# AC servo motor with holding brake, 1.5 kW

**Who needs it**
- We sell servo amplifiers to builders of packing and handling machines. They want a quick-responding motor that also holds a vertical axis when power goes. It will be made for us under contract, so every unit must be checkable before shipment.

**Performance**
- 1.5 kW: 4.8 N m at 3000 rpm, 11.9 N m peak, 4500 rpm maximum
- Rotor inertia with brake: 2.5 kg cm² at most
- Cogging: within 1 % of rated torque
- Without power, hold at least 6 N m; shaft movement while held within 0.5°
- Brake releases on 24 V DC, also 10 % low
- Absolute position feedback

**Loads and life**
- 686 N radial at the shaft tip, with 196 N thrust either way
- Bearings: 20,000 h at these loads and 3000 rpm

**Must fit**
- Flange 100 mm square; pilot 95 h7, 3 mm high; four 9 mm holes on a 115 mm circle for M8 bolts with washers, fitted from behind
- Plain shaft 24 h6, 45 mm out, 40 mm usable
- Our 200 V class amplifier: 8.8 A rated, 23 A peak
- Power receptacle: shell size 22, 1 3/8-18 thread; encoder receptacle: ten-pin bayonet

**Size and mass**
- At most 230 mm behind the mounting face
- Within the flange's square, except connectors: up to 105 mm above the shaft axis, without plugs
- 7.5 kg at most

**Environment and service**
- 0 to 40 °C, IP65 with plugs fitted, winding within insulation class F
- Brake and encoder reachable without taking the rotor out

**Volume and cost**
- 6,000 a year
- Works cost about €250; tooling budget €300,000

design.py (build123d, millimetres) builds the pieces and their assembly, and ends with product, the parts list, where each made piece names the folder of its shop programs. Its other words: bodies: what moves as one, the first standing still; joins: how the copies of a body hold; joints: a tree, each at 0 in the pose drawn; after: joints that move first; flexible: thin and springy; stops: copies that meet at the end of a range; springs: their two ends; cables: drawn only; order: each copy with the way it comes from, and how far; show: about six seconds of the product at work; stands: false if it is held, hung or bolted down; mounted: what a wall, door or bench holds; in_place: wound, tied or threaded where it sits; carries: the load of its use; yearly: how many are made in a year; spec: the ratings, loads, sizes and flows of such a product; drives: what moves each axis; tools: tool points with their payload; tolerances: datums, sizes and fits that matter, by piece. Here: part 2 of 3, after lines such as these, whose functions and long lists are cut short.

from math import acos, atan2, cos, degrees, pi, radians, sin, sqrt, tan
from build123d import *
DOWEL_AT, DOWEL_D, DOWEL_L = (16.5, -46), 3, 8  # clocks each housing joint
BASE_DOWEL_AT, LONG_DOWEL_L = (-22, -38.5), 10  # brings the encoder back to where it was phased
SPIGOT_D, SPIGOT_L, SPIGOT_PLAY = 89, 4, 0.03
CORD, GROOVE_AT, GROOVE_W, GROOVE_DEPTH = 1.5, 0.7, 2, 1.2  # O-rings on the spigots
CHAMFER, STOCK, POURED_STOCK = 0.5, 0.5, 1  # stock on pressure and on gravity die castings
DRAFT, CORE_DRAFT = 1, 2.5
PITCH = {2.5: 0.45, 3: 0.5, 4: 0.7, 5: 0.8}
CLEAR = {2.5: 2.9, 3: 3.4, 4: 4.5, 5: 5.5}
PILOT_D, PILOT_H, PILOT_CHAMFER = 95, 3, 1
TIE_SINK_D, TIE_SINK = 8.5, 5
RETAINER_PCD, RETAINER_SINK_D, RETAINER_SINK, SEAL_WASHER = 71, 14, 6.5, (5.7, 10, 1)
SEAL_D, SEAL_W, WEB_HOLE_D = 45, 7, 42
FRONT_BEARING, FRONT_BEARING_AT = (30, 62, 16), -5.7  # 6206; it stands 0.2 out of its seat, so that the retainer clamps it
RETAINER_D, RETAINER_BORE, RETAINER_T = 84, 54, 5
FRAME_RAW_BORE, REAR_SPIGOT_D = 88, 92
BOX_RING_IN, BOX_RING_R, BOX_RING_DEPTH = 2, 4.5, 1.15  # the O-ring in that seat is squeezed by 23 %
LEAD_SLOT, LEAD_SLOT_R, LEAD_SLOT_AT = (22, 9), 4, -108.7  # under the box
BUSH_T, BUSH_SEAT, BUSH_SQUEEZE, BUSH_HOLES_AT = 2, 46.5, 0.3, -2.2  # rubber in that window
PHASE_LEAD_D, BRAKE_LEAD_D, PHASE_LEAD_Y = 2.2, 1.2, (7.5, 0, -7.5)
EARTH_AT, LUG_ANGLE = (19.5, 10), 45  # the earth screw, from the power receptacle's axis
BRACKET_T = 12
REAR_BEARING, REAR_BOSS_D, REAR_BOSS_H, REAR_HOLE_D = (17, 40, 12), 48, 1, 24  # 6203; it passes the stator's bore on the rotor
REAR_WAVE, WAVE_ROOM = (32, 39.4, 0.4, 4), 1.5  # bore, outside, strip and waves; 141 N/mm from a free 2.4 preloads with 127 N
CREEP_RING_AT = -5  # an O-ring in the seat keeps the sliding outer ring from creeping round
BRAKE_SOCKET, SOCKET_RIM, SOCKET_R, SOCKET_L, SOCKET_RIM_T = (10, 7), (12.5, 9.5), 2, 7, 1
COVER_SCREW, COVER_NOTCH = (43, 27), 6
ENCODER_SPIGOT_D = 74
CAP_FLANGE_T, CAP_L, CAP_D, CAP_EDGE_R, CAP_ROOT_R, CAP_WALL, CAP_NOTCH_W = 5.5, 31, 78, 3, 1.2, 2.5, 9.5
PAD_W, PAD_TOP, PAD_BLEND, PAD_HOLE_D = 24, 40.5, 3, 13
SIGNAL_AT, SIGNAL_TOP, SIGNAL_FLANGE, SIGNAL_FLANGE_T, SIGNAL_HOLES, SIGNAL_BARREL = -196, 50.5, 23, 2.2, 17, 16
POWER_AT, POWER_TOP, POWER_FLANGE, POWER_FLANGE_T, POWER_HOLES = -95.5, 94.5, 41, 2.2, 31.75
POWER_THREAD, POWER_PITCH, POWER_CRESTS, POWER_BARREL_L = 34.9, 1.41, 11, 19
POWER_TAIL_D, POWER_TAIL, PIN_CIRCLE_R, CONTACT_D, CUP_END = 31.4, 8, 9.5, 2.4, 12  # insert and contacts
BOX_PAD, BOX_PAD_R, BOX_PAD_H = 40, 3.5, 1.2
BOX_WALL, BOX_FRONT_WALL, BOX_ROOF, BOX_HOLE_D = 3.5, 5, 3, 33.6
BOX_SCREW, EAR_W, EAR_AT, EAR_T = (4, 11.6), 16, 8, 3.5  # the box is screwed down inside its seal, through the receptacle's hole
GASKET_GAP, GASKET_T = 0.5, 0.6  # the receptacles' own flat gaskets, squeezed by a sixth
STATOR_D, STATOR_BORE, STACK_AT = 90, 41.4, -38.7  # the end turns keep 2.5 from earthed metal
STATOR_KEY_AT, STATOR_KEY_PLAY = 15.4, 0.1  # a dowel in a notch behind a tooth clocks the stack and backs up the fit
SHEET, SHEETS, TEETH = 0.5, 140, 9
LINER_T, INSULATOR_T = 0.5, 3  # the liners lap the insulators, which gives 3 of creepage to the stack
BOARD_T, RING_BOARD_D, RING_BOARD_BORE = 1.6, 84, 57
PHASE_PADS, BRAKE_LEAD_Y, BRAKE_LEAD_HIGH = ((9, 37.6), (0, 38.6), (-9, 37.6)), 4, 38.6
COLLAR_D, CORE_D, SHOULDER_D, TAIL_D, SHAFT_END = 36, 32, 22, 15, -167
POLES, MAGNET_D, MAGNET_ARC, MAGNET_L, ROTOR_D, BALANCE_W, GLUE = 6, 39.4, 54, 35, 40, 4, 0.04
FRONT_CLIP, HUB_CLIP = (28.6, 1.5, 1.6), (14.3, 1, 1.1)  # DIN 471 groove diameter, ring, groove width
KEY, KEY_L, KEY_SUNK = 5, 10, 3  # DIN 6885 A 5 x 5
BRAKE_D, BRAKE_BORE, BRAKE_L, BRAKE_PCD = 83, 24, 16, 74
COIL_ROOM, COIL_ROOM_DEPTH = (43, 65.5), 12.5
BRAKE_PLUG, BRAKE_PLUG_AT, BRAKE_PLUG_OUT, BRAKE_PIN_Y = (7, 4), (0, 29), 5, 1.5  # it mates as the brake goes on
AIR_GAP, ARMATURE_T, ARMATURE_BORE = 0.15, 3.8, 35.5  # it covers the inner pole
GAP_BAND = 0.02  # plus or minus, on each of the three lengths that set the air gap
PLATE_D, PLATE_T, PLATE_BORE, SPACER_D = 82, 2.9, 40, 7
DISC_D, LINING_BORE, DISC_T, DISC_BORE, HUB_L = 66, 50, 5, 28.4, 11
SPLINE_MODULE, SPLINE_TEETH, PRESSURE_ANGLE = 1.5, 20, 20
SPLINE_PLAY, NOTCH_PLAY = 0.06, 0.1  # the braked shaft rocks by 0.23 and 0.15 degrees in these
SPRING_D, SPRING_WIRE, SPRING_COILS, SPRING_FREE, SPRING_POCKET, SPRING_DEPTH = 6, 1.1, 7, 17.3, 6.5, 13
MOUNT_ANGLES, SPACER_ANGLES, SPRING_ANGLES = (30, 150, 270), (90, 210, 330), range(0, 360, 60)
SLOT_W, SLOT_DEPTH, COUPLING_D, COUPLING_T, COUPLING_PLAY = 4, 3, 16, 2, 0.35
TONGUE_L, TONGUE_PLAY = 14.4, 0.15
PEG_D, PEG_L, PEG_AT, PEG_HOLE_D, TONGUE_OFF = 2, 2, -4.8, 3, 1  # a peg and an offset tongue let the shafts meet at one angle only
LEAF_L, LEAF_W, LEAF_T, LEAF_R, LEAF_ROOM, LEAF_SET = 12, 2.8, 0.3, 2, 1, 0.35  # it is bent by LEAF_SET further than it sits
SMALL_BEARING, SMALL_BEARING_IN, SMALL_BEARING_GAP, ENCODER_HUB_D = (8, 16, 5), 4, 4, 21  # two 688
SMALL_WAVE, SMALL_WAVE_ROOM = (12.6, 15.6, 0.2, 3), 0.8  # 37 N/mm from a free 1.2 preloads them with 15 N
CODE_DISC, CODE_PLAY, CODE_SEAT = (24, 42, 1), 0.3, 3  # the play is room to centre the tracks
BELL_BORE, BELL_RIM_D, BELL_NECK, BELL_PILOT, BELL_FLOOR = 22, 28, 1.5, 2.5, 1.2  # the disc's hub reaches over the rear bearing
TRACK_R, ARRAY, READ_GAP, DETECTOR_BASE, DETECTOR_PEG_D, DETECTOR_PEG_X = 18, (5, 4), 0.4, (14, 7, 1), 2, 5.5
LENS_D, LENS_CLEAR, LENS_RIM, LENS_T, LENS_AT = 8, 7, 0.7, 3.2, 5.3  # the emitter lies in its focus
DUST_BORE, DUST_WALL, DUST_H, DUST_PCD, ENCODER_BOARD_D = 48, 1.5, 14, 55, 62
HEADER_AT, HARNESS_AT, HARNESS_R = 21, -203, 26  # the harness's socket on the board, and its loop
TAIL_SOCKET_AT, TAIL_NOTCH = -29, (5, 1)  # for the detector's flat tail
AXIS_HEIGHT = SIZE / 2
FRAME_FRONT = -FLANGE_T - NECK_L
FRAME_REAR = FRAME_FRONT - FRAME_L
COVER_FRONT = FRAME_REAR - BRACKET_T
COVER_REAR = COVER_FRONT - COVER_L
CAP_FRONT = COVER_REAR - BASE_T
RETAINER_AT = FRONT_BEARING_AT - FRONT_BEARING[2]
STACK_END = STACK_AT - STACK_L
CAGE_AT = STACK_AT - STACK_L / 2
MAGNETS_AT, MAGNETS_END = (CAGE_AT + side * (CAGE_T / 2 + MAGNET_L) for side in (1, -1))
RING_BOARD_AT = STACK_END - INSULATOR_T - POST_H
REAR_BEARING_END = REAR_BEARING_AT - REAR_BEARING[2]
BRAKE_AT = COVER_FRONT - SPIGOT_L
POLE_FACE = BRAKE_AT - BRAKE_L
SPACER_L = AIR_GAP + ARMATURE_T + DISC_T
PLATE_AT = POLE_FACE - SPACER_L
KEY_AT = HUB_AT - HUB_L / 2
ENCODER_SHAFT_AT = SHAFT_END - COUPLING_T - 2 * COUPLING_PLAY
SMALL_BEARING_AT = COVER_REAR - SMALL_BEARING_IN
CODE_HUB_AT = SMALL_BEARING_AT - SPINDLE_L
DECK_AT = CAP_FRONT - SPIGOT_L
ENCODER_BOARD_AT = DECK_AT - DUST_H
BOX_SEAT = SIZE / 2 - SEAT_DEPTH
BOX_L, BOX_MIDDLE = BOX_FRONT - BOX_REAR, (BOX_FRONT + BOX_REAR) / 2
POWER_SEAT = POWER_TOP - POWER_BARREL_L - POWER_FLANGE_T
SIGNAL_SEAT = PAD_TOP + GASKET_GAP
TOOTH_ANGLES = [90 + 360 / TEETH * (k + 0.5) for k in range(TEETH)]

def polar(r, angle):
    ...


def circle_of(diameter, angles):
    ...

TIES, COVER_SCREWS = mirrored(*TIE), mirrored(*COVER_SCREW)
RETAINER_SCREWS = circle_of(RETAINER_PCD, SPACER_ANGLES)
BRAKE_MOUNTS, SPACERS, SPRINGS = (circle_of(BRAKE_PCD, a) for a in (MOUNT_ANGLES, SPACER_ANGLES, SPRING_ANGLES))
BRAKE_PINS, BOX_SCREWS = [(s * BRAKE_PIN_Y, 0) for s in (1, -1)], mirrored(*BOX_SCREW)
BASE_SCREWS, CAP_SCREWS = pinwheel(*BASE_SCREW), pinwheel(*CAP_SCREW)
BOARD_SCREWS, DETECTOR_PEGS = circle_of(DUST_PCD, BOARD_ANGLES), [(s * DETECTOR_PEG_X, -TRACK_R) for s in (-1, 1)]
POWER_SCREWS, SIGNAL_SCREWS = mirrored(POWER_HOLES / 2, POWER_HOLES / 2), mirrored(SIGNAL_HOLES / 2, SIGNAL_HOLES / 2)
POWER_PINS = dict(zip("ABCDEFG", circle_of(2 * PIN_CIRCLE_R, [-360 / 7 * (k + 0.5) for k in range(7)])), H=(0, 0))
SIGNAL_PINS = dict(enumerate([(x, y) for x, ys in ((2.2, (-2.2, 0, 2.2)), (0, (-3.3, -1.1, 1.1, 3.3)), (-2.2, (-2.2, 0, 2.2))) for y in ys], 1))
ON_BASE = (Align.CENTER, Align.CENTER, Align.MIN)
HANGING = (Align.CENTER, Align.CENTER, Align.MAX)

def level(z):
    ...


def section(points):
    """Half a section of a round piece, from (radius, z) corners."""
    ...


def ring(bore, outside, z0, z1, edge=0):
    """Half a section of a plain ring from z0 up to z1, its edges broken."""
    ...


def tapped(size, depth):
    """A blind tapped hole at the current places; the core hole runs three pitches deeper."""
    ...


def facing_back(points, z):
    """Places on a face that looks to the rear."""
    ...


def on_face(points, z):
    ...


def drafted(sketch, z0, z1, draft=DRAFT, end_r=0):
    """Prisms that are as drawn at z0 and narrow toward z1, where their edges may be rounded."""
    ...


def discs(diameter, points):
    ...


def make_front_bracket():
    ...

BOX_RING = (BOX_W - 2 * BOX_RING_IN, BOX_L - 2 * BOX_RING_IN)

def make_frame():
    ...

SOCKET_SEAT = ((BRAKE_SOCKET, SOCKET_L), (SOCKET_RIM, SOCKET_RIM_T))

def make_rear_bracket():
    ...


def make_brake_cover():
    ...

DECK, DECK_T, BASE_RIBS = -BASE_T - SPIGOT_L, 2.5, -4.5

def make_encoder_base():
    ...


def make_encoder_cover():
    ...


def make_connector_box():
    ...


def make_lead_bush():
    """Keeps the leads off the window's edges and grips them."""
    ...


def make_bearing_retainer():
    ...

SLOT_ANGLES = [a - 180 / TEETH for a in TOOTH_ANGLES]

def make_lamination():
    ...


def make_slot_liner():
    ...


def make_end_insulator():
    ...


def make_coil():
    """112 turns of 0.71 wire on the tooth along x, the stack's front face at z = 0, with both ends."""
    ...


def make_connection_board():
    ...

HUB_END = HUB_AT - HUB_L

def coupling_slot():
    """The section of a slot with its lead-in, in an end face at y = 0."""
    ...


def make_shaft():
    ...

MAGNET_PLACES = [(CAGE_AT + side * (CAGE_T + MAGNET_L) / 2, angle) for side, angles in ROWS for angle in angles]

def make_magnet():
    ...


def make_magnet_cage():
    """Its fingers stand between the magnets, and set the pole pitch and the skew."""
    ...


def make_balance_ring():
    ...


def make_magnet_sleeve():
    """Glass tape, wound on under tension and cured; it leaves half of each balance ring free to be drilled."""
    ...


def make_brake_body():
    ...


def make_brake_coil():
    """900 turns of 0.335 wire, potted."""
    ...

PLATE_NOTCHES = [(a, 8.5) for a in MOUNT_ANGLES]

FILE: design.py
def armature_notches(stock=0):
    return [(a, SPACER_D + NOTCH_PLAY - 2 * stock) for a in SPACER_ANGLES] + PLATE_NOTCHES


def notched(diameter, notch_list):
    with BuildSketch() as plate:
        Circle(diameter / 2)
        for angle, width in notch_list:
            with Locations(Rot(Z=angle) * Pos(BRAKE_PCD / 2 + 5, 0)):
                SlotCenterToCenter(10, width, mode=Mode.SUBTRACT)
        fillet([v for v in plate.vertices() if abs(Vector(v).length - diameter / 2) < 0.01 and abs(v.Y) > 1], 2)
    return plate.face()


def make_armature():
    with BuildPart() as armature:
        extrude(notched(BRAKE_D, armature_notches()), ARMATURE_T)
        Hole(ARMATURE_BORE / 2)
    return armature.part


def make_fixed_plate():
    with BuildPart() as plate:
        extrude(notched(PLATE_D, PLATE_NOTCHES), PLATE_T)
        Hole(PLATE_BORE / 2)
        with Locations(*SPACERS):
            Hole(CLEAR[4] / 2)
    return plate.part


PITCH_D = SPLINE_MODULE * SPLINE_TEETH
HUB_D, ROOT_D, SPLINE_CLEAR_D = (PITCH_D + k * SPLINE_MODULE for k in (2, -2.5, 2.4))


def spline(root_d, play):
    """Involute teeth round a circle, thinned by the play."""
    base = PITCH_D / 2 * cos(radians(PRESSURE_ANGLE))

    def unwound(r):
        return tan(acos(base / r)) - acos(base / r)

    flank = [(r, degrees((pi * SPLINE_MODULE / 2 - play) / PITCH_D + unwound(PITCH_D / 2) - unwound(r))) for r in (base, PITCH_D / 2, SPLINE_CLEAR_D / 2)]
    left, right = ([polar(r, side * angle) for r, angle in flank] for side in (1, -1))
    with BuildSketch() as tooth:
        with BuildLine():
            ThreePointArc(*left)
            Line(left[-1], right[-1])
            ThreePointArc(*right)
            Polyline(right[0], (0, 0), left[0])
        make_face()
    with BuildSketch() as teeth:
        Circle(root_d / 2)
        with PolarLocations(0, SPLINE_TEETH):
            add(tooth.sketch)
    return teeth.face()


def pressed_disc(stock=0):
    """Only the outer band rubs; the web thins toward the bore, as a lead-in for the hub."""
    face, web = DISC_T / 2 + stock, DISC_T / 2 - 0.5
    side = [(DISC_BORE / 2, web - 0.8), (SPLINE_CLEAR_D / 2 + 0.5, web), (LINING_BORE / 2 - 0.5, web), (LINING_BORE / 2 + stock, face), (DISC_D / 2, face)]
    with BuildPart() as disc:
        revolve(section([*side, *[(r, -z) for r, z in side[::-1]]]), Axis.Z)
    return disc.part


def make_friction_disc():
    with BuildPart() as disc:
        add(pressed_disc())
        extrude(spline(DISC_BORE - 0.2, 0), DISC_T, both=True, mode=Mode.SUBTRACT)
    return disc.part


HUB_KEYWAY, HUB_EDGE, HUB_LEAD_IN = TAIL_D / 2 + KEY - KEY_SUNK + 0.3, 0.3, 1
HUB_SIDE = [(TAIL_D / 2, HUB_EDGE), (TAIL_D / 2 + HUB_EDGE, 0), (HUB_D / 2 - HUB_LEAD_IN, 0), (HUB_D / 2, HUB_LEAD_IN)]


def make_brake_hub():
    with BuildSketch() as teeth:
        add(spline(ROOT_D, SPLINE_PLAY))
        fillet([v for v in teeth.vertices() if Vector(v).length < ROOT_D / 2 + 0.01], 0.38 * SPLINE_MODULE)
    with BuildPart() as hub:
        revolve(section([*HUB_SIDE, *[(r, HUB_L - z) for r, z in HUB_SIDE[::-1]]]), Axis.Z)
        extrude(teeth.sketch, HUB_L, dir=(0, 0, 1), mode=Mode.INTERSECT)
        Box(HUB_KEYWAY, KEY, 3 * HUB_L, align=(Align.MIN, Align.CENTER, Align.CENTER), mode=Mode.SUBTRACT)
    return hub.part


SPACER_BORE = 4.2


def make_spacer():
    with BuildPart() as spacer:
        revolve(ring(SPACER_BORE, SPACER_D, 0, SPACER_L), Axis.Z)
        chamfer(spacer.edges().filter_by(GeomType.CIRCLE).group_by(SortBy.RADIUS)[-1], 0.3)
    return spacer.part


def make_brake_spring():
    with BuildPart() as spring:
        revolve(ring(SPRING_D - 2 * SPRING_WIRE, SPRING_D, 0, SPRING_DEPTH + AIR_GAP), Axis.Z)
    return spring.part


# ---------------------------------------------------------------- encoder works


# Each tongue stands on the coupling's disc, with its length along x and its leaf toward +y
TONGUES = [Pos(Z=COUPLING_T / 2), Pos(TONGUE_OFF, 0, -COUPLING_T / 2) * Rot(Z=90) * Rot(X=180)]
LEAF_RISE = LEAF_ROOM - LEAF_T
LEAF_ANGLE = degrees(atan2(LEAF_RISE, LEAF_L / 2))


def make_coupling():
    floor, mouth_y = SLOT_W / 2 - LEAF_ROOM, SLOT_W / 2 - TONGUE_PLAY
    with BuildPart() as tongue:
        with Locations((0, -SLOT_W / 2)):
            Box(TONGUE_L, SLOT_W - TONGUE_PLAY, SLOT_DEPTH, align=(Align.CENTER, Align.MIN, Align.MIN))
        chamfer(tongue.edges().group_by(Axis.Z)[-1].filter_by(Axis.X), 0.3)
        with BuildSketch():  # a dovetail keeps the leaf in
            Polygon((-LEAF_L / 2 - 0.2, floor), (LEAF_L / 2 + 0.2, floor), (LEAF_L / 2 - 0.2, mouth_y), (0.2 - LEAF_L / 2, mouth_y), align=None)
        extrude(amount=SLOT_DEPTH, mode=Mode.SUBTRACT)
    with BuildPart() as coupling:
        Cylinder(COUPLING_D / 2, COUPLING_T)
        with Locations(*TONGUES):
            add(tongue.part)
        add(drafted(discs(PEG_D - 0.1, [(PEG_AT, 0)]), COUPLING_T / 2 + SLOT_DEPTH, COUPLING_T / 2 + SLOT_DEPTH + PEG_L, end_r=0.4))
    return coupling.part


def make_coupling_spring():
    """A shallow V, with its crest at the origin."""
    with BuildPart() as leaf:
        with BuildSketch():
            with BuildLine():
                FilletPolyline((-LEAF_L / 2, -LEAF_RISE), (0, 0), (LEAF_L / 2, -LEAF_RISE), radius=LEAF_R + LEAF_T)
                offset(amount=LEAF_T, side=Side.RIGHT)
            make_face()
        extrude(amount=LEAF_W, dir=(0, 0, 1))
    return leaf.part


HEAD_L = ENCODER_SHAFT_AT - SMALL_BEARING_AT
ENCODER_SHAFT_L = ENCODER_SHAFT_AT - CODE_HUB_AT + BELL_PILOT
RING_SHOULDER_D, CODE_TAP, SMALL_SEAT_D = 10, 6.5, SMALL_BEARING[0] - 0.02
ENCODER_SHAFT = [(TAIL_D / 2 - 0.3, 0), (TAIL_D / 2, -0.3), (TAIL_D / 2, 0.3 - HEAD_L), (RING_SHOULDER_D / 2, 0.3 - HEAD_L), (RING_SHOULDER_D / 2, -HEAD_L),
                 (SMALL_SEAT_D / 2, -HEAD_L), (SMALL_SEAT_D / 2, 0.3 - ENCODER_SHAFT_L), (SMALL_SEAT_D / 2 - 0.3, -ENCODER_SHAFT_L)]


def make_encoder_shaft():
    with BuildPart() as shaft:
        revolve(section([(0, 0), *ENCODER_SHAFT, (0, -ENCODER_SHAFT_L)]), Axis.Z)
        extrude(Pos(X=TONGUE_OFF) * (Plane.XZ.reverse() * coupling_slot()), TAIL_D, both=True, mode=Mode.SUBTRACT)
        with Locations(*facing_back([(0, 0)], -ENCODER_SHAFT_L)):
            tapped(3, CODE_TAP)
    return shaft.part


BEARING_SPACER = (13, SMALL_BEARING[1] - 0.04, SMALL_BEARING_GAP - SMALL_WAVE_ROOM)  # between the outer rings


def make_bearing_spacer():
    with BuildPart() as spacer:
        revolve(ring(*BEARING_SPACER[:2], 0, BEARING_SPACER[2]), Axis.Z)
    return spacer.part


BELL_TOP, BELL_END, BELL_D = CODE_SEAT + 1, -BELL_PILOT - BELL_FLOOR, CODE_DISC[0] - CODE_PLAY
BELL_PILOT_BORE = [(SMALL_BEARING[0] / 2 + 0.3, 0), (SMALL_BEARING[0] / 2, -0.3), (SMALL_BEARING[0] / 2, -BELL_PILOT)]


def make_disc_hub():
    """A bell; its neck bears on the rear inner ring at z = 0, and its floor on the shaft's end."""
    with BuildPart() as hub:
        revolve(section([(0, BELL_END), (BELL_D / 2, BELL_END), (BELL_D / 2, CODE_SEAT), (BELL_RIM_D / 2, CODE_SEAT), (BELL_RIM_D / 2, BELL_TOP),
                         (BELL_BORE / 2, BELL_TOP), (BELL_BORE / 2, 0), *BELL_PILOT_BORE, (0, -BELL_PILOT)]), Axis.Z)
        revolve(ring(RING_SHOULDER_D, BELL_BORE, -BELL_NECK, 0), Axis.Z, mode=Mode.SUBTRACT)
        Hole(CLEAR[3] / 2)
    return hub.part


def make_dust_ring():
    """Keeps dust off the disc, carries the board, and holds the emitter and its lens over the track. Its back is at z = 0."""
    slope, top, seat = DUST_H * tan(radians(DRAFT)), LENS_AT + LENS_RIM + 0.3, LENS_D / 2 + GLUE
    with BuildPart() as holder:
        revolve(section([(DUST_BORE / 2, 0), (DUST_BORE / 2 + DUST_WALL + slope, 0), (DUST_BORE / 2 + DUST_WALL, DUST_H), (DUST_BORE / 2 + slope, DUST_H)]), Axis.Z)
        add(drafted(discs(6, BOARD_SCREWS), 0, DUST_H))
        add(drafted(discs(CLEAR[2.5] + 0.4, BOARD_SCREWS), DUST_H, 0), mode=Mode.SUBTRACT)
        with Locations((0, -TRACK_R)):
            Box(5, DUST_BORE / 2 + 1 - TRACK_R, 3, align=(Align.CENTER, Align.MAX, Align.MIN))
        add(drafted(discs(LENS_D + 2.4, [(0, -TRACK_R)]), 0, top))
        light_way = section([(0, 0), (2, 0), (2, 1), (LENS_CLEAR / 2, LENS_AT), (seat, LENS_AT), (seat, top), (0, top)])
        revolve(Pos(0, -TRACK_R) * light_way, Axis((0, -TRACK_R, 0), (0, 0, 1)), mode=Mode.SUBTRACT)
        with Locations((0, -DUST_BORE / 2, DUST_H)):
            Box(TAIL_NOTCH[0], 4 * DUST_WALL, TAIL_NOTCH[1], align=HANGING, mode=Mode.SUBTRACT)
    return holder.part


EMITTER_PINS = [(s * 1.27, -TRACK_R) for s in (-1, 1)]


def make_encoder_board():
    with BuildPart() as board:
        Cylinder(ENCODER_BOARD_D / 2, BOARD_T, align=ON_BASE)
        for places, diameter in ((BOARD_SCREWS, 2.7), (EMITTER_PINS, 0.9)):
            with Locations(*places):
                Hole(diameter / 2)
    return board.part


# ---------------------------------------------------------------- bought parts


def make_plain_ring(bore, outside, height):
    with BuildPart() as plain:
        revolve(ring(bore, outside, 0, height), Axis.Z)
    return plain.part


def make_inner_ring(bore, outside, width):
    height = (outside - bore) / 2
    with BuildPart() as inner:
        revolve(ring(bore, bore + 0.64 * height, 0, width), Axis.Z)
        with Locations((0, 0, width / 2)):
            Torus((bore + outside) / 4, 0.3 * height + 0.02, mode=Mode.SUBTRACT)
    return inner.part


def make_outer_ring(bore, outside, width):
    height = (outside - bore) / 2
    r0, r1, r2 = bore / 2 + 0.34 * height, outside / 2 - 0.26 * height, outside / 2
    with BuildPart() as outer:
        revolve(section([(r0, 0.2), (r1, 0.2), (r1, 0), (r2 - 0.3, 0), (r2, 0.3), (r2, width - 0.3), (r2 - 0.3, width), (r1, width), (r1, width - 0.2), (r0, width - 0.2)]), Axis.Z)
        with Locations((0, 0, width / 2)):
            Torus((bore + outside) / 4, 0.3 * height)
    return outer.part


def make_oil_seal():
    """Its back is at z = 0; the lip presses 0.2 on the shaft, and the rubber case 0.1 on the bore."""
    r, lip = SEAL_D / 2 + 0.1, FRONT_BEARING[0] / 2 - 0.2
    with BuildPart() as seal:
        revolve(section([(r, -SEAL_W), (r, -0.4), (r - 0.4, 0), (r - 2.6, 0), (r - 2.9, -0.9), (r - 4, -0.9), (r - 4.3, -0.3), (lip + 1.3, -0.3), (lip + 0.5, -1), (lip + 0.8, -3),
                         (lip, -5), (lip + 0.9, -6), (lip + 2.6, -6), (lip + 2.6, -2.4), (r - 1.6, -2.4), (r - 1.6, -SEAL_W)]), Axis.Z)
    return seal.part


def make_o_ring(spigot_d):
    with BuildPart() as o_ring:
        Torus((spigot_d - CORD) / 2, CORD / 2)
    return o_ring.part


def make_box_ring():
    """An O-ring, as it lies round its groove."""
    with BuildSketch() as groove:
        RectangleRounded(*BOX_RING[::-1], BOX_RING_R)
    path = groove.wire()
    with BuildPart() as o_ring:
        with BuildSketch(Plane(path @ 0, z_dir=path % 0)):
            Circle(CORD / 2)
        sweep(path=path)
    return o_ring.part


def make_retaining_ring(groove, thickness, width, lug):
    with BuildPart() as clip:
        with BuildSketch():
            with Locations((0, -width / 4)):
                Circle(groove / 2 + 0.75 * width)
            with Locations(*circle_of(groove + lug, (78, 102))):
                Circle(lug / 2)
                Circle(lug / 5, mode=Mode.SUBTRACT)
            Circle(groove / 2, mode=Mode.SUBTRACT)
            Rectangle(1, groove, align=(Align.CENTER, Align.MIN), mode=Mode.SUBTRACT)
        extrude(amount=thickness)
    return clip.part


def make_wave_washer(bore, outside, strip, waves, room):
    """As it is pressed into its room."""
    rise = (room - strip + 0.2) / 2
    rims = [Edge.make_spline([(*polar(d / 2, 45 * k / waves), rise * cos(radians(45 * k))) for k in range(8 * waves)], periodic=True) for d in (bore, outside)]
    with BuildPart() as washer:
        add(Solid.extrude(Face.make_surface_from_curves(*rims), (0, 0, strip)).translate((0, 0, -strip / 2)))
    return washer.part


def make_key():
    with BuildPart() as key:
        with BuildSketch(Plane.YZ):
            SlotOverall(KEY_L, KEY, rotation=90)
        extrude(amount=KEY)
    return key.part


def make_dowel(length):
    with BuildPart() as dowel:
        Cylinder(DOWEL_D / 2, length, align=ON_BASE)
        chamfer(dowel.edges().filter_by(GeomType.CIRCLE), 0.3)
    return dowel.part


SOCKET_HEADS = {3: (5.5, 3, 2.5), 4: (7, 4, 3), 5: (8.5, 5, 4)}  # ISO 4762: diameter, height, key
PAN_HEADS = {2.5: (5, 2.1), 3: (5.6, 2.4), 4: (8, 3.1)}  # ISO 7045
SEMS_PAN_HEADS = {3: (5.5, 2), 4: (7, 2.6)}  # JIS B 1188
SEMS_WASHERS = {3: (5.9, 0.7, 7, 0.5), 4: (7.4, 1, 8, 0.8)}  # spring washer and plain washer


def shank(size, length):
    tip = 0.12 * size
    return [(size / 2, 0), (size / 2, tip - length), (size / 2 - tip, -length), (0, -length)]


def socket_head(size, under, rest):
    diameter, height, key = SOCKET_HEADS[size]
    top = under + height
    with BuildPart() as screw:
        revolve(section([(0, top), (0.45 * diameter, top), (diameter / 2, top - 0.1 * height), (diameter / 2, under), *rest]), Axis.Z)
        with BuildSketch(level(top)):
            RegularPolygon(key / 2, 6, major_radius=False)
        extrude(amount=-0.55 * height, mode=Mode.SUBTRACT)
    return screw.part


def make_socket_screw(size, length):
    return socket_head(size, 0, shank(size, length))


def make_button_screw(length):
    with BuildPart() as screw:
        revolve(section([(0, 2.2), (1.6, 2.2), (2.7, 1.7), (3.45, 0.9), (3.8, 0.3), (3.8, 0), *shank(4, length)]), Axis.Z)
        with BuildSketch(level(2.2)):
            RegularPolygon(2.5 / 2, 6, major_radius=False)
        extrude(amount=-1.3, mode=Mode.SUBTRACT)
    return screw.part


def cross_head(size, diameter, height, under, rest):
    with BuildPart() as screw:
        revolve(section([(0, under + height), (diameter / 2, under + height), (diameter / 2, under), *rest]), Axis.Z)
        fillet(screw.edges().filter_by(GeomType.CIRCLE).sort_by(Axis.Z)[-1], 0.55 * height)
        with BuildSketch(level(under + height)):
            for turn in (0, 90):
                Rectangle(size, 0.2 * size, rotation=turn)
        extrude(amount=-0.6 * height, mode=Mode.SUBTRACT)
    return screw.part


def make_pan_screw(size, length):
    return cross_head(size, *PAN_HEADS[size], 0, shank(size, length))


def sems_reach(size, length):
    return length - SEMS_WASHERS[size][1] - SEMS_WASHERS[size][3]


def make_sems_screw(size, length, socket=False):
    """With a pan head or a socket head, and two captive washers; the lower one bears at z = 0."""
    spring_d, spring_t, plain_d, plain_t = SEMS_WASHERS[size]
    under = spring_t + plain_t
    washers = [(spring_d / 2 - 0.5, under), (spring_d / 2, under - 0.2), (spring_d / 2, plain_t + 0.2), (spring_d / 2 - 0.5, plain_t), (plain_d / 2, plain_t), (plain_d / 2, 0)]
    rest = washers + shank(size, sems_reach(size, length))
    return socket_head(size, under, rest) if socket else cross_head(size, *SEMS_PAN_HEADS[size], under, rest)


def flange_plate(side, corner, holes, hole_d):
    with BuildSketch() as plate:
        RectangleRounded(side, side, corner)
        with Locations(*holes):
            Circle(hole_d / 2, mode=Mode.SUBTRACT)
    return plate.face()


def make_power_receptacle():
    """Shell and insert; the flange's underside is at z = 0."""
    r, top, depth = POWER_THREAD / 2, POWER_FLANGE_T + POWER_BARREL_L, 0.7
    crests = [top - 2.5 - k * POWER_PITCH for k in range(POWER_CRESTS)]
    thread = [p for z in crests for p in ((r - depth, z + 0.45 * POWER_PITCH), (r, z + 0.1), (r, z - 0.1), (r - depth, z - 0.45 * POWER_PITCH))]
    with BuildPart() as receptacle:
        extrude(flange_plate(POWER_FLANGE, 4, POWER_SCREWS, 3.2), POWER_FLANGE_T)
        revolve(section([(0, 6), (r - 2.3, 6), (r - 2.3, top), (r - depth - 0.4, top), (r - depth, top - 0.4), *thread, (r - depth, 0),
                         (POWER_TAIL_D / 2, 0), (POWER_TAIL_D / 2, -POWER_TAIL), (0, -POWER_TAIL)]), Axis.Z)
        with Locations((r - 2.6, 0, 6)):  # polarising key
            Box(2, 2.4, POWER_BARREL_L - 4, align=ON_BASE)
        with Locations(*POWER_PINS.values()):
            Hole((CONTACT_D + GLUE) / 2)
    return receptacle.part


def make_power_contact():
    with BuildPart() as contact:
        revolve(section([(0, 18.5), (0.6, 18.4), (CONTACT_D / 2, 17.4), (CONTACT_D / 2, -POWER_TAIL), (1.8, -POWER_TAIL), (1.8, -CUP_END), (0, -CUP_END)]), Axis.Z)
    return contact.part


def make_flange_gasket(side, corner, holes, hole_d, bore, thickness):
    with BuildPart() as gasket:
        extrude(flange_plate(side, corner, holes, hole_d), thickness)
        Hole(bore / 2)
    return gasket.part


SIGNAL_CUP_END = 7.5


def make_encoder_receptacle():
    """Ten pins and a bayonet; the flange's underside is at z = 0."""
    r, top = SIGNAL_BARREL / 2, SIGNAL_TOP - SIGNAL_SEAT
    with BuildPart() as receptacle:
        revolve(section([(0, 3), (r - 1.6, 3), (r - 1.6, top - 1.5), (r - 1.2, top - 1.5), (r - 1.2, top), (r - 0.3, top), (r, top - 0.3), (r, 0),
                         (PAD_HOLE_D / 2 - 0.3, 0), (PAD_HOLE_D / 2 - 0.3, -5), (0, -5)]), Axis.Z)
        with Locations((r - 1.8, 0, 3)):  # polarising key
            Box(1, 1.5, top - 4.5, align=ON_BASE)
        for angle in (0, 180):  # bayonet tracks, each with a round seat at its end
            with BuildSketch(Plane((*polar(r - 0.9, angle), 0), x_dir=polar(1, angle + 90), z_dir=polar(1, angle))):
                SlotArc(Edge.make_line((-2, top + 0.5), (1, top - 4.8)), 2)
                with Locations((1, top - 4.8)):
                    Circle(1.4)
            extrude(amount=2, mode=Mode.SUBTRACT)
        extrude(flange_plate(SIGNAL_FLANGE, 2, SIGNAL_SCREWS, 2.7), SIGNAL_FLANGE_T)
        with Locations(*on_face(SIGNAL_PINS.values(), -SIGNAL_CUP_END)):
            Cylinder(0.45, SIGNAL_CUP_END + top - 2, align=ON_BASE)
    return receptacle.part


LUG_T, LUG_L, EARTH_WASHER = 1, 11, (4.3, 8, 0.5)


def make_earth_lug():
    with BuildPart() as lug:
        Cylinder(4, LUG_T, align=ON_BASE)
        Box(LUG_L, 3.6, LUG_T, align=(Align.MAX, Align.CENTER, Align.MIN))
        with Locations((2.5 - LUG_L, 0, 2.2)):
            Cylinder(1.9, 5, rotation=(0, 90, 0))
        Hole(4.3 / 2)
    return lug.part


def make_brake_plug(play=0):
    """Its nose stands on the brake's back at z = 0, keyed by a rib; its two pins run on to the coil's ends."""
    with BuildPart() as plug:
        with BuildSketch(level(COIL_ROOM_DEPTH - BRAKE_L)):
            SlotOverall(*[size - GLUE + 2 * play for size in BRAKE_PLUG])
        extrude(amount=BRAKE_L - COIL_ROOM_DEPTH + BRAKE_PLUG_OUT + play)
        chamfer(plug.edges().group_by(Axis.Z)[-1], CHAMFER)
        with Locations((0, BRAKE_PLUG[1] / 2)):
            Box(1.2 + 2 * play, 1.2 + 2 * play, BRAKE_PLUG_OUT - 1 + play, align=ON_BASE)
        with Locations(*BRAKE_PINS):
            Cylinder(0.5, SOCKET_L, align=ON_BASE)
    return plug.part

def make_brake_socket():
    """Its mouth is at z = 0, where the brake's body shuts its rim in."""
    plug = make_brake_plug(0.1)
    with BuildPart() as socket:
        for (size, depth), fit in zip(SOCKET_SEAT, (0.04, -0.3)):
            with BuildSketch():
                RectangleRounded(size[0] + fit, size[1] + fit, SOCKET_R + fit / 2)
            extrude(amount=depth)
        add(plug, mode=Mode.SUBTRACT)
    return socket.part


def make_emitter():
    with BuildPart() as led:
        Cylinder(3.8 / 2, 1, align=ON_BASE)
        Cylinder(3 / 2, 2.2, align=ON_BASE)
        with Locations((-1.27, 0), (1.27, 0)):
            Cylinder(0.3, BOARD_T + 1, align=HANGING)
    return led.part


def make_lens():
    with BuildPart() as lens:
        with BuildSketch(Plane.XZ):
            with BuildLine():
                Polyline((0, LENS_T), (0, 0), (LENS_D / 2, 0), (LENS_D / 2, LENS_RIM), (LENS_CLEAR / 2, LENS_RIM))
                TangentArc((0, LENS_T), (LENS_CLEAR / 2, LENS_RIM), tangent=(1, 0))
            make_face()
        revolve(axis=Axis.Z)
    return lens.part


def make_detector():
    """The photodiode array on its base, which two pegs locate on the deck at z = 0."""
    with BuildPart() as detector:
        with Locations((0, -TRACK_R)):
            Box(*DETECTOR_BASE, align=HANGING)
            Box(*ARRAY, DECK_AT - CODE_HUB_AT - CODE_SEAT - READ_GAP, align=HANGING)
        with Locations(*DETECTOR_PEGS):
            Cylinder(DETECTOR_PEG_D / 2 - 0.01, DECK_T - 0.3, align=ON_BASE)
    return detector.part


TAIL_SOCKET = (6.1, 5.6, 2)  # Hirose FH12


def make_detector_socket():
    """Stands on z = 0 with its mouth at y = 0."""
    with BuildPart() as socket:
        Box(*TAIL_SOCKET, align=(Align.CENTER, Align.MIN, Align.MIN))
        with Locations((0, 0, TAIL_SOCKET[2] / 2)):
            Box(3.6, 3, 0.4, align=(Align.CENTER, Align.MIN, Align.CENTER), mode=Mode.SUBTRACT)
    return socket.part


HEADER, PLUG, PLUG_IN = (10.8, 4, 4.2), (8.4, 5.7, 3), 3.2  # JST GH


def make_harness_socket():
    """Stands on z = 0 with its mouth at y = 0; the rib keys the plug."""
    plug = make_harness_plug(0.04)
    with BuildPart() as socket:
        Box(*HEADER, align=(Align.CENTER, Align.MAX, Align.MIN))
        with Locations((0, -PLUG_IN, HEADER[2] / 2)):
            add(plug, mode=Mode.SUBTRACT)
    return socket.part


def make_harness_plug(grip=0):
    with BuildPart() as plug:
        Box(PLUG[0] - grip, PLUG[1], PLUG[2] - grip, align=(Align.CENTER, Align.MIN, Align.CENTER))
        with Locations((0, 0, PLUG[2] / 2)):
            Box(3, PLUG[1], 0.6, align=(Align.CENTER, Align.MIN, Align.CENTER))
    return plug.part


# ---------------------------------------------------------------- assembly


def at(station, place=(0, 0), turn=0):
    """On the motor's axis or beside it, z toward the shaft's tip."""
    return Location(Plane((station, 0, AXIS_HEIGHT), x_dir=(0, 1, 0), z_dir=(1, 0, 0))) * Location(place, turn)


def back(station, place=(0, 0)):
    """The same place, z toward the rear."""
    return at(station, place) * Rot(Y=180)


def up(station, height, place=(0, 0)):
    """Standing on top of the motor, a height above its axis."""
    return Location((station + place[0], place[1], AXIS_HEIGHT + height))


O_RING_AT = GROOVE_AT + GROOVE_W / 2
RETAINER_SEAT = PILOT_H - RETAINER_SINK
RING_BOARD_BACK, ENCODER_BOARD_BACK = RING_BOARD_AT - BOARD_T, ENCODER_BOARD_AT - BOARD_T
SPRING_SEAT = POLE_FACE + SPRING_DEPTH
COUPLING_AT = SHAFT_END - COUPLING_PLAY - COUPLING_T / 2
LUG_AT = BOX_SEAT + EARTH_WASHER[2]

if __name__ == "__main__":
    lamination, liner, insulator, coil, magnet = make_lamination(), make_slot_liner(), make_end_insulator(), make_coil(), make_magnet()
    balance, spacer, spring, contact = make_balance_ring(), make_spacer(), make_brake_spring(), make_power_contact()
    small_inner, small_outer = make_inner_ring(*SMALL_BEARING), make_outer_ring(*SMALL_BEARING)
    housing_ring, encoder_ring, tie_screw = make_o_ring(SPIGOT_D), make_o_ring(ENCODER_SPIGOT_D), make_socket_screw(4, 20)
    small_places = [at(SMALL_BEARING_AT - SMALL_BEARING[2]), at(CODE_HUB_AT)]
    assembly = Compound(children=[
        at(FRAME_FRONT) * make_frame(),  # Frame-1
        at(0) * make_front_bracket(),  # Front bracket-1
        at(FRAME_REAR) * make_rear_bracket(),  # Rear bracket-1
        at(COVER_FRONT) * make_brake_cover(),  # Brake cover-1
        at(COVER_REAR) * make_encoder_base(),  # Encoder base-1
        at(CAP_FRONT) * make_encoder_cover(),  # Encoder cover-1
        up(POWER_AT, BOX_SEAT) * make_connector_box(),  # Connector box-1
        up(POWER_AT + BOX_MIDDLE, BOX_SEAT - CORD / 2) * make_box_ring(),  # Box O-ring-1
        up(LEAD_SLOT_AT, BUSH_SEAT) * make_lead_bush(),  # Lead bush-1
        at(RETAINER_AT - RETAINER_T) * make_bearing_retainer(),  # Bearing retainer-1
        *[at(STACK_AT - SHEET * (k + 1)) * lamination for k in range(SHEETS)],  # Lamination
        up(POWER_AT, BOX_SEAT - LONG_DOWEL_L, (0, STATOR_KEY_AT)) * make_dowel(LONG_DOWEL_L),  # Stator dowel-1
        *[at(STACK_END - INSULATOR_T, turn=a) * liner for a in SLOT_ANGLES],  # Slot liner
        *[place * insulator for place in (at(STACK_AT), back(STACK_END))],  # End insulator
        *[at(STACK_AT, turn=a) * coil for a in TOOTH_ANGLES],  # Coil
        back(RING_BOARD_AT) * make_connection_board(),  # Connection board-1
        at(0) * make_shaft(),  # Shaft-1
        *[at(z, turn=a) * magnet for z, a in MAGNET_PLACES],  # Magnet
        at(CAGE_AT) * make_magnet_cage(),  # Magnet cage-1
        *[place * balance for place in (at(MAGNETS_AT), back(MAGNETS_END))],  # Balance ring
        at(MAGNETS_END - BALANCE_W / 2) * make_magnet_sleeve(),  # Magnet sleeve-1
        at(RETAINER_AT) * make_inner_ring(*FRONT_BEARING),  # Front bearing inner-1
        at(RETAINER_AT) * make_outer_ring(*FRONT_BEARING),  # Front bearing outer-1
        at(REAR_BEARING_END) * make_inner_ring(*REAR_BEARING),  # Rear bearing inner-1
        at(REAR_BEARING_END) * make_outer_ring(*REAR_BEARING),  # Rear bearing outer-1
        at(FRONT_BEARING_AT) * make_retaining_ring(*FRONT_CLIP[:2], 3.5, 5),  # Bearing clip-1
        at(REAR_BEARING_END - WAVE_ROOM / 2) * make_wave_washer(*REAR_WAVE, WAVE_ROOM),  # Wave washer-1
        at(FRAME_REAR + CREEP_RING_AT) * make_o_ring(REAR_BEARING[1] + 2 * CORD),  # Bearing O-ring-1
        at(PILOT_H) * make_oil_seal(),  # Oil seal-1
        *[at(z - O_RING_AT) * housing_ring for z in (FRAME_FRONT, COVER_FRONT)],  # Housing O-ring
        at(FRAME_REAR + O_RING_AT) * make_o_ring(REAR_SPIGOT_D),  # Frame O-ring-1
        *[at(z) * encoder_ring for z in (COVER_REAR + O_RING_AT, CAP_FRONT - O_RING_AT)],  # Encoder O-ring
        at(FRAME_FRONT - DOWEL_L / 2 - 1, DOWEL_AT) * make_dowel(DOWEL_L),  # Front dowel-1
        back(FRAME_REAR + DOWEL_L / 2 + 1, DOWEL_AT) * make_dowel(DOWEL_L + BRACKET_T),  # Rear dowel-1
        at(COVER_REAR - LONG_DOWEL_L / 2, BASE_DOWEL_AT) * make_dowel(LONG_DOWEL_L),  # Encoder dowel-1
        *[at(RETAINER_SEAT, p) * make_plain_ring(*SEAL_WASHER) for p in RETAINER_SCREWS],  # Sealing washer
        *[at(RETAINER_SEAT + SEAL_WASHER[2], p) * make_socket_screw(5, 25) for p in RETAINER_SCREWS],  # Retainer screw
        *[place * tie_screw for place in [at(-TIE_SINK, p) for p in TIES] + [back(COVER_FRONT, p) for p in TIES]],  # Bracket screw
        at(BRAKE_AT) * make_brake_body(),  # Brake body-1
        at(POLE_FACE + COIL_ROOM_DEPTH) * make_brake_coil(),  # Brake coil-1
        at(BRAKE_AT, BRAKE_PLUG_AT) * make_brake_plug(),  # Brake plug-1
        at(BRAKE_AT, BRAKE_PLUG_AT) * make_brake_socket(),  # Brake socket-1
        *[back(SPRING_SEAT, p) * spring for p in SPRINGS],  # Brake spring
        *[back(POLE_FACE, p) * spacer for p in SPACERS],  # Spacer
        at(POLE_FACE - AIR_GAP - ARMATURE_T) * make_armature(),  # Armature-1
        at(PLATE_AT + DISC_T / 2) * make_friction_disc(),  # Friction disc-1
        at(PLATE_AT - PLATE_T) * make_fixed_plate(),  # Fixed plate-1
        at(HUB_END) * make_brake_hub(),  # Brake hub-1
        at(KEY_AT, (TAIL_D / 2 - KEY_SUNK, 0)) * make_key(),  # Key-1
        back(HUB_END) * make_retaining_ring(*HUB_CLIP[:2], 2.2, 3.6),  # Hub clip-1
        *[back(PLATE_AT - PLATE_T, p) * make_button_screw(20) for p in SPACERS],  # Plate screw
        *[back(POLE_FACE, p) * make_socket_screw(4, 25) for p in BRAKE_MOUNTS],  # Brake screw
        *[back(COVER_REAR + COVER_NOTCH, p) * make_socket_screw(4, 40) for p in COVER_SCREWS],  # Cover screw
        at(COUPLING_AT) * make_coupling(),  # Coupling-1
        *[at(COUPLING_AT) * tongue * Pos(Y=SLOT_W / 2) * make_coupling_spring() for tongue in TONGUES],  # Coupling spring
        at(ENCODER_SHAFT_AT) * make_encoder_shaft(),  # Encoder shaft-1
        *[place * small_inner for place in small_places],  # Encoder bearing inner
        *[place * small_outer for place in small_places],  # Encoder bearing outer
        at(CODE_HUB_AT + SMALL_BEARING[2]) * make_bearing_spacer(),  # Bearing spacer-1
        at(SMALL_BEARING_AT - SMALL_BEARING[2] - SMALL_WAVE_ROOM / 2) * make_wave_washer(*SMALL_WAVE, SMALL_WAVE_ROOM),  # Encoder wave washer-1
        at(CODE_HUB_AT) * make_disc_hub(),  # Disc hub-1
        back(CODE_HUB_AT + CODE_SEAT) * make_plain_ring(*CODE_DISC),  # Code disc-1
        back(CODE_HUB_AT + BELL_END) * make_pan_screw(3, 6),  # Hub screw-1
        at(DECK_AT) * make_detector(),  # Detector-1
        at(ENCODER_BOARD_AT) * make_dust_ring(),  # Dust ring-1
        at(ENCODER_BOARD_AT, (0, -TRACK_R)) * make_emitter(),  # Emitter-1
        at(ENCODER_BOARD_AT + LENS_AT, (0, -TRACK_R)) * make_lens(),  # Lens-1
        back(ENCODER_BOARD_AT) * make_encoder_board(),  # Encoder board-1
        back(ENCODER_BOARD_BACK, (0, TAIL_SOCKET_AT)) * make_detector_socket(),  # Detector socket-1
        back(ENCODER_BOARD_BACK, (0, HEADER_AT)) * make_harness_socket(),  # Harness socket-1
        back(ENCODER_BOARD_BACK - HEADER[2] / 2, (0, HEADER_AT - PLUG_IN)) * make_harness_plug(),  # Harness plug-1
        *[back(ENCODER_BOARD_BACK, p) * make_pan_screw(2.5, 20) for p in BOARD_SCREWS],  # Board screw
        *[back(CAP_FRONT, p) * make_socket_screw(4, 14) for p in BASE_SCREWS],  # Base screw
        *[back(CAP_FRONT - CAP_FLANGE_T, p) * make_sems_screw(4, 12) for p in CAP_SCREWS],  # Encoder cover screw
        up(SIGNAL_AT, SIGNAL_SEAT - GASKET_T) * make_flange_gasket(SIGNAL_FLANGE, 2, SIGNAL_SCREWS, 2.7, PAD_HOLE_D, GASKET_T),  # Signal gasket-1
        up(SIGNAL_AT, SIGNAL_SEAT) * make_encoder_receptacle(),  # Encoder receptacle-1
        *[up(SIGNAL_AT, SIGNAL_SEAT + SIGNAL_FLANGE_T, p) * make_pan_screw(2.5, 6) for p in SIGNAL_SCREWS],  # Signal screw
        up(POWER_AT, POWER_SEAT - GASKET_T) * make_flange_gasket(BOX_PAD, BOX_PAD_R, POWER_SCREWS, 3.2, BOX_HOLE_D, GASKET_T),  # Power gasket-1
        up(POWER_AT, POWER_SEAT) * make_power_receptacle(),  # Power receptacle-1
        *[up(POWER_AT, POWER_SEAT, p) * contact for p in POWER_PINS.values()],  # Power contact
        *[up(POWER_AT, POWER_SEAT + POWER_FLANGE_T, p) * make_sems_screw(3, 10) for p in POWER_SCREWS],  # Receptacle screw
        *[up(POWER_AT, BOX_SEAT + EAR_T, p) * make_sems_screw(3, 10, socket=True) for p in BOX_SCREWS],  # Box screw
        up(POWER_AT, BOX_SEAT, EARTH_AT) * make_plain_ring(*EARTH_WASHER),  # Earth washer-1
        up(POWER_AT, LUG_AT, EARTH_AT) * Rot(Z=LUG_ANGLE) * make_earth_lug(),  # Earth lug-1
        up(POWER_AT, LUG_AT + LUG_T, EARTH_AT) * make_sems_screw(4, 8),  # Earth screw-1
    ])

FRONT, REAR, TOP = [1, 0, 0], [-1, 0, 0], [0, 0, 1]
DOWN = [0, 0, -1]
PAINT = "#2f3236 paint"


def copies(name, count, first=1):
    return [f"{name}-{k}" for k in range(first, first + count)]


def put(names, way, travel):
    return {"put": [names] if isinstance(names, str) else names, "from": way, "travel": travel}


def group(name, first, *steps):
    return {"group": name, "steps": [{"put": [first]}, *steps]}


def point(station, side=0, height=0):
    return [station, side, AXIS_HEIGHT + height]


def made(folder, material, finish):
    return {"folder": folder, "material": material, "finish": finish}


def bought(name, material, finish, grams, **more):
    return {"bought": name, "material": material, "finish": finish, "grams": grams, **more}


def standard(name, finish="blackened steel"):
    return {"bought": name, "finish": finish}


def sems(kind, size, length, finish, grams, washers="spring and plain"):
    thread = {"male": True, "d": size, "pitch": PITCH[size], "from": [0, 0, 0], "to": [0, 0, -sems_reach(size, length)]}
    return bought(f"{kind} M{size}x{length} with captive {washers} washers", "steel", finish, grams, threads=[thread])


def held_length(x, z0, z1):
    return {"datums": [[x, 0, z0]], "features": [{"at": [x, 0, z1], "place": GAP_BAND}]}


def lead(diameter, colour, *way):
    return {"d": diameter, "finish": f"{colour} plastic", "through": [["housing", point(*place), direction] for place, direction in way]}


def cup(pin, y=None):
    """A lead that runs to the bush, at y, leans that way out of its solder cup's open side."""
    station, side = POWER_AT + POWER_PINS[pin][0], POWER_PINS[pin][1]
    lean = Vector() if y is None else Vector(LEAD_SLOT_AT + BUSH_HOLES_AT - station, y - side).normalized()
    return (station, side, POWER_SEAT - CUP_END), [lean.X, lean.Y, -1]


def through_bush(y):
    return [((LEAD_SLOT_AT + BUSH_HOLES_AT, y, height), DOWN) for height in (BUSH_SEAT + BUSH_T, BUSH_SEAT)]


def phase_lead(pin, y, pad, colour):
    """It turns into the bush on a radius of three diameters."""
    start, way = cup(pin, y)
    bend = Vector(through_bush(y)[0][0]) + (Vector(TOP) - Vector(way).normalized()) * 3 * PHASE_LEAD_D * tan(pi / 8)
    return lead(PHASE_LEAD_D, colour, (start, way), (tuple(bend), way), *through_bush(y), ((RING_BOARD_AT, *pad), REAR))


def earth_lead(pin):
    """It runs along the seat, under the phase leads."""
    barrel = Vector(EARTH_AT) - Vector(polar(LUG_L, LUG_ANGLE))
    return lead(PHASE_LEAD_D, "green", cup(pin), ((POWER_AT, -1.5, LUG_AT + 1.5), FRONT), ((POWER_AT + barrel.X, barrel.Y, LUG_AT + 2.2), [*polar(1, LUG_ANGLE), 0]))


def brake_lead(pin, side):
    """It runs over the phase leads."""
    y = side * BRAKE_LEAD_Y
    return lead(BRAKE_LEAD_D, "blue", cup(pin, y), ((POWER_AT - 9, y, 58.5), REAR), *through_bush(y), ((RING_BOARD_AT, y, BRAKE_LEAD_HIGH), REAR), ((RING_BOARD_BACK, y, BRAKE_LEAD_HIGH), REAR),
                ((BRAKE_AT + SOCKET_L, side * BRAKE_PIN_Y, BRAKE_PLUG_AT[1]), REAR))


def signal_lead(way, pin, colour):
    """It lies in a loop behind the board, so that the cover comes off far enough to reach the plug, and goes over the board's rim to the front row of pins."""
    x, y = SIGNAL_PINS[pin]
    loop = [((HARNESS_AT, *polar(HARNESS_R - 0.9 * way, a)), [0, *polar(1, a - 90)]) for a in (30, -40, -130, 140)]
    rim = [((ENCODER_BOARD_BACK - 1, y, ENCODER_BOARD_D / 2 + 1), FRONT)] if x > 0 else []
    return lead(0.7, colour, ((ENCODER_BOARD_BACK - HEADER[2] / 2, 1.25 * (way - 2.5), HEADER_AT - PLUG_IN + PLUG[1]), TOP), *loop, *rim, ((SIGNAL_AT + x, y, SIGNAL_SEAT - SIGNAL_CUP_END), [1, 0, 1]))


def detector_tail():
    """Flat, with six ways; it leaves under the dust ring and goes round the board's rim."""
    deck, socket, rim = DECK_AT - DETECTOR_BASE[2] / 2, ENCODER_BOARD_BACK - TAIL_SOCKET[2] / 2, -ENCODER_BOARD_D / 2
    return lead(0.2, "orange", ((deck, 0, -TRACK_R - DETECTOR_BASE[1] / 2), DOWN), ((deck, 0, rim + 1), DOWN), ((deck - 3, 0, rim - 2), REAR), ((socket + 3, 0, rim - 2), REAR),
                ((socket, 0, rim + 1), TOP), ((socket, 0, TAIL_SOCKET_AT + 3), TOP))


STACK, LINERS, COILS, MAGNETS = copies("Lamination", SHEETS), copies("Slot liner", TEETH), copies("Coil", TEETH), copies("Magnet", len(MAGNET_PLACES))
LOCKED = [("Retainer screw", 3, "Bearing retainer-1"), ("Bracket screw", 8, "Frame-1"), ("Brake screw", 3, "Rear bracket-1"), ("Plate screw", 3, "Brake body-1"), ("Cover screw", 4, "Rear bracket-1"),
          ("Base screw", 4, "Brake cover-1"), ("Hub screw", 1, "Encoder shaft-1"), ("Board screw", 4, "Encoder base-1"), ("Signal screw", 4, "Encoder cover-1"),
          ("Box screw", 4, "Frame-1"), ("Receptacle screw", 4, "Connector box-1")]
FRONT_BEARING_NAME = "sealed deep groove ball bearing 6206-2RS, 30 x 62 x 16"

product = {
    "name": "AC servo motor with brake, 1.5 kW",
    "yearly": 6000,
    "pieces": {
        "Frame": made("frame", "aluminium 6063-T6", PAINT),
        "Front bracket": {**made("front_bracket", "aluminium A356", "aluminium"), "inside": PAINT},  # bright on its machined face and painted on its sides
        "Rear bracket": made("rear_bracket", "aluminium A356", PAINT),
        "Brake cover": made("brake_cover", "aluminium A380", PAINT),
        "Encoder base": made("encoder_base", "aluminium A380", PAINT),
        "Encoder cover": made("encoder_cover", "aluminium A380", PAINT),
        "Connector box": made("connector_box", "aluminium A380", PAINT),
        "Lead bush": made("lead_bush", "rubber NBR", "black rubber"),
        "Bearing retainer": made("bearing_retainer", "mild steel S235", "zinc steel"),
        "Lamination": made("lamination", "electrical steel M400-50A", "steel"),
        "Slot liner": made("slot_liner", "PPSU", "#d9b36a plastic"),  # liners and insulators bear 180 C, over the winding's class F
        "End insulator": made("end_insulator", "PPS-GF40", "#b89b72 plastic"),
        "Connection board": made("connection_board", "FR4", "green plastic"),
        "Shaft": made("shaft", "steel C45", "steel"),
        "Balance ring": made("balance_ring", "brass C360", "brass"),
        "Magnet cage": made("magnet_cage", "PBT-GF30", "black plastic"),
        "Brake body": made("brake_body", "mild steel S235", "zinc steel"),
        "Brake spring": made("brake_spring", "spring steel", "steel"),
        "Spacer": made("spacer", "free-cutting steel 11SMnPb30", "zinc steel"),
        "Armature": made("armature", "mild steel S235", "blackened steel"),
        "Friction disc": made("friction_disc", "bakelite", "#5a4632 plastic"),  # a fibre-filled phenolic lining with a friction of 0.4 or more
        "Fixed plate": made("fixed_plate", "mild steel S235", "blackened steel"),
        "Brake hub": made("brake_hub", "steel C45", "blackened steel"),
        "Coupling": made("coupling", "PPS-GF40", "#b89b72 plastic"),  # its tongues are greased
        "Coupling spring": {**made("coupling_spring", "stainless spring steel 301", "stainless steel"), "flexible": True},
        "Bearing spacer": made("bearing_spacer", "aluminium 6061-T6", "aluminium"),
        "Encoder shaft": made("encoder_shaft", "stainless steel 303", "stainless steel"),
        "Disc hub": made("disc_hub", "aluminium 6061-T6", "aluminium"),
        "Dust ring": made("dust_ring", "PBT-GF30", "black plastic"),
        "Encoder board": made("encoder_board", "FR4", "green plastic"),
        "Coil": bought("enamelled copper wire 0.71 mm, class H, 112 turns wound on the tooth", "copper", "copper", 74),
        "Brake coil": bought("self-bonding enamelled copper wire 0.335 mm, coil of 900 turns, 24 V 19 W", "copper", "copper", 120),
        "Magnet": bought("sintered neodymium arc magnet N42SH, 39.4 x 32 x 35, 54 degrees", "neodymium", "nickel", 16.3),  # north and south outward in turn
        "Magnet sleeve": bought("glass-fibre banding tape 0.15 x 10 with class H resin, two layers", "glass fibre", "#c9c39a plastic", 5.3),
        "Front bearing inner": bought(FRONT_BEARING_NAME, "steel", "steel", 55),
        "Front bearing outer": bought(FRONT_BEARING_NAME, "steel", "steel", 145),
        "Rear bearing inner": standard("BEARING 6203", "steel"),
        "Rear bearing outer": standard("BEARING 6203", "steel"),
        "Encoder bearing inner": standard("BEARING 688", "steel"),
        "Encoder bearing outer": standard("BEARING 688", "steel"),
        "Bearing clip": bought("retaining ring DIN 471 30 x 1.5", "spring steel", "blackened steel", 3.3, flexible=True),
        "Hub clip": bought("retaining ring DIN 471 15 x 1", "spring steel", "blackened steel", 0.7, flexible=True),
        "Wave washer": bought("wave spring washer 32 x 39.4 x 0.4, four waves, free height 2.4, 127 N at 1.5", "spring steel", "blackened steel", 1.3, flexible=True),
        "Encoder wave washer": bought("wave spring washer 12.6 x 15.6 x 0.2, three waves, free height 1.2, 15 N at 0.8", "spring steel", "blackened steel", 0.1, flexible=True),
        "Oil seal": bought("radial shaft seal 30 x 45 x 7 with garter spring", "rubber NBR", "black rubber", 10),
        "Housing O-ring": standard("ORING 86x1.5", "black rubber"),
        "Frame O-ring": standard("ORING 89x1.5", "black rubber"),
        "Encoder O-ring": standard("ORING 71x1.5", "black rubber"),
        "Bearing O-ring": standard("ORING 40x1.5", "black rubber"),
        "Box O-ring": bought("O-ring 50 x 1.5, NBR 70", "rubber NBR", "black rubber", 0.4),
        "Stator dowel": standard("ISO2338 3x10", "steel"),
        "Encoder dowel": standard("ISO2338 3x10", "steel"),
        "Front dowel": standard("ISO2338 3x8", "steel"),
        "Rear dowel": standard("ISO2338 3x20", "steel"),
        "Key": bought("parallel key DIN 6885 A 5 x 5 x 10", "steel", "steel", 1.8),
        "Sealing washer": bought("bonded sealing washer M5, 5.7 x 10 x 1", "steel", "blackened steel", 0.4),
        "Retainer screw": standard("ISO4762 M5x25"),
        "Bracket screw": standard("ISO4762 M4x20"),
        "Plate screw": standard("ISO7380 M4x20"),
        "Brake screw": standard("ISO4762 M4x25"),
        "Cover screw": standard("ISO4762 M4x40"),
        "Base screw": standard("ISO4762 M4x14", "stainless steel"),
        "Encoder cover screw": sems("JIS B 1188 pan head screw", 4, 12, "chrome", 2.1),
        "Box screw": sems("socket head cap screw", 3, 10, "zinc steel", 1.1),
        "Receptacle screw": sems("JIS B 1188 pan head screw", 3, 10, PAINT, 1, "spring and toothed"),  # the teeth bite into the shell, and earth it to the box
        "Board screw": standard("ISO7045 M2.5x20", "zinc steel"),
        "Signal screw": standard("ISO7045 M2.5x6", "nickel"),
        "Hub screw": standard("ISO7045 M3x6", "zinc steel"),
        "Earth screw": sems("JIS B 1188 pan head screw", 4, 8, "zinc steel", 1.8),
        "Code disc": bought("chrome-on-glass code disc 42 x 24 x 1, absolute and sine tracks", "glass", "clear", 2.3),
        "Detector": bought("photodiode array sensor module 3.3 V with a six-way flat tail, sine, cosine and serial code outputs", "FR4", "black plastic", 0.5),
        "Detector socket": bought("Hirose flat cable socket FH12-6S-0.5SH, 0.5 A", "PA6", "#e6dcc3 plastic", 0.1),
        "Emitter": bought("point-source infrared LED 3 mm with a flat top, 850 nm, 20 mA", "plastic", "clear", 0.1),
        "Lens": bought("aspheric collimating lens 8 x 3.2, focal length 6.4", "glass", "clear", 0.2),
        "Brake plug": bought("keyed blind-mate plug, two pins, 50 V 3 A", "PBT-GF30", "white plastic", 0.4),
        "Brake socket": bought("keyed blind-mate panel socket, two crimp contacts, 50 V 3 A", "PBT-GF30", "white plastic", 0.6),
        "Harness socket": bought("JST GH header SM06B-GHS-TB, 1 A", "PA6", "#e6dcc3 plastic", 0.2),
        "Harness plug": bought("JST GH plug GHR-06V-S, 1 A", "PBT-GF30", "white plastic", 0.1),
        "Encoder receptacle": bought("bayonet receptacle CM10-R10P, 10 pins, 3 A", "zinc", "#b9b09a metal", 14),
        "Signal gasket": bought("flange gasket for a CM10 receptacle", "rubber NBR", "black rubber", 0.3),
        "Power receptacle": bought("circular receptacle CE05-2A22-23P, 500 V 23 A", "aluminium", "#25272a paint", 38),
        "Power contact": bought("size 12 solder pin contact, 23 A", "brass", "silver", 1.5),
        "Power gasket": bought("flange gasket for a shell 22 receptacle", "rubber NBR", "black rubber", 1),
        "Earth washer": bought("serrated lock washer DIN 6798 A 4.3 x 8 x 0.5", "spring steel", "zinc steel", 0.1),  # under the lug, on the bare seat
        "Earth lug": bought("crimp ring terminal M4, 1.25 mm2", "copper", "tin", 0.8),
    },
    "bodies": {
        "housing": ["Frame-1"],
        # The friction disc also floats along its hub, and the coupling slides across in its slots
        "rotor": ["Shaft-1", *MAGNETS, "Magnet cage-1", *copies("Balance ring", 2), "Magnet sleeve-1", "Front bearing inner-1", "Rear bearing inner-1", "Bearing clip-1", "Key-1", "Brake hub-1", "Hub clip-1",
                  "Friction disc-1", "Coupling-1", *copies("Coupling spring", 2), "Encoder shaft-1", *copies("Encoder bearing inner", 2), "Disc hub-1", "Code disc-1", "Hub screw-1"],
        "armature": ["Armature-1"],
    },
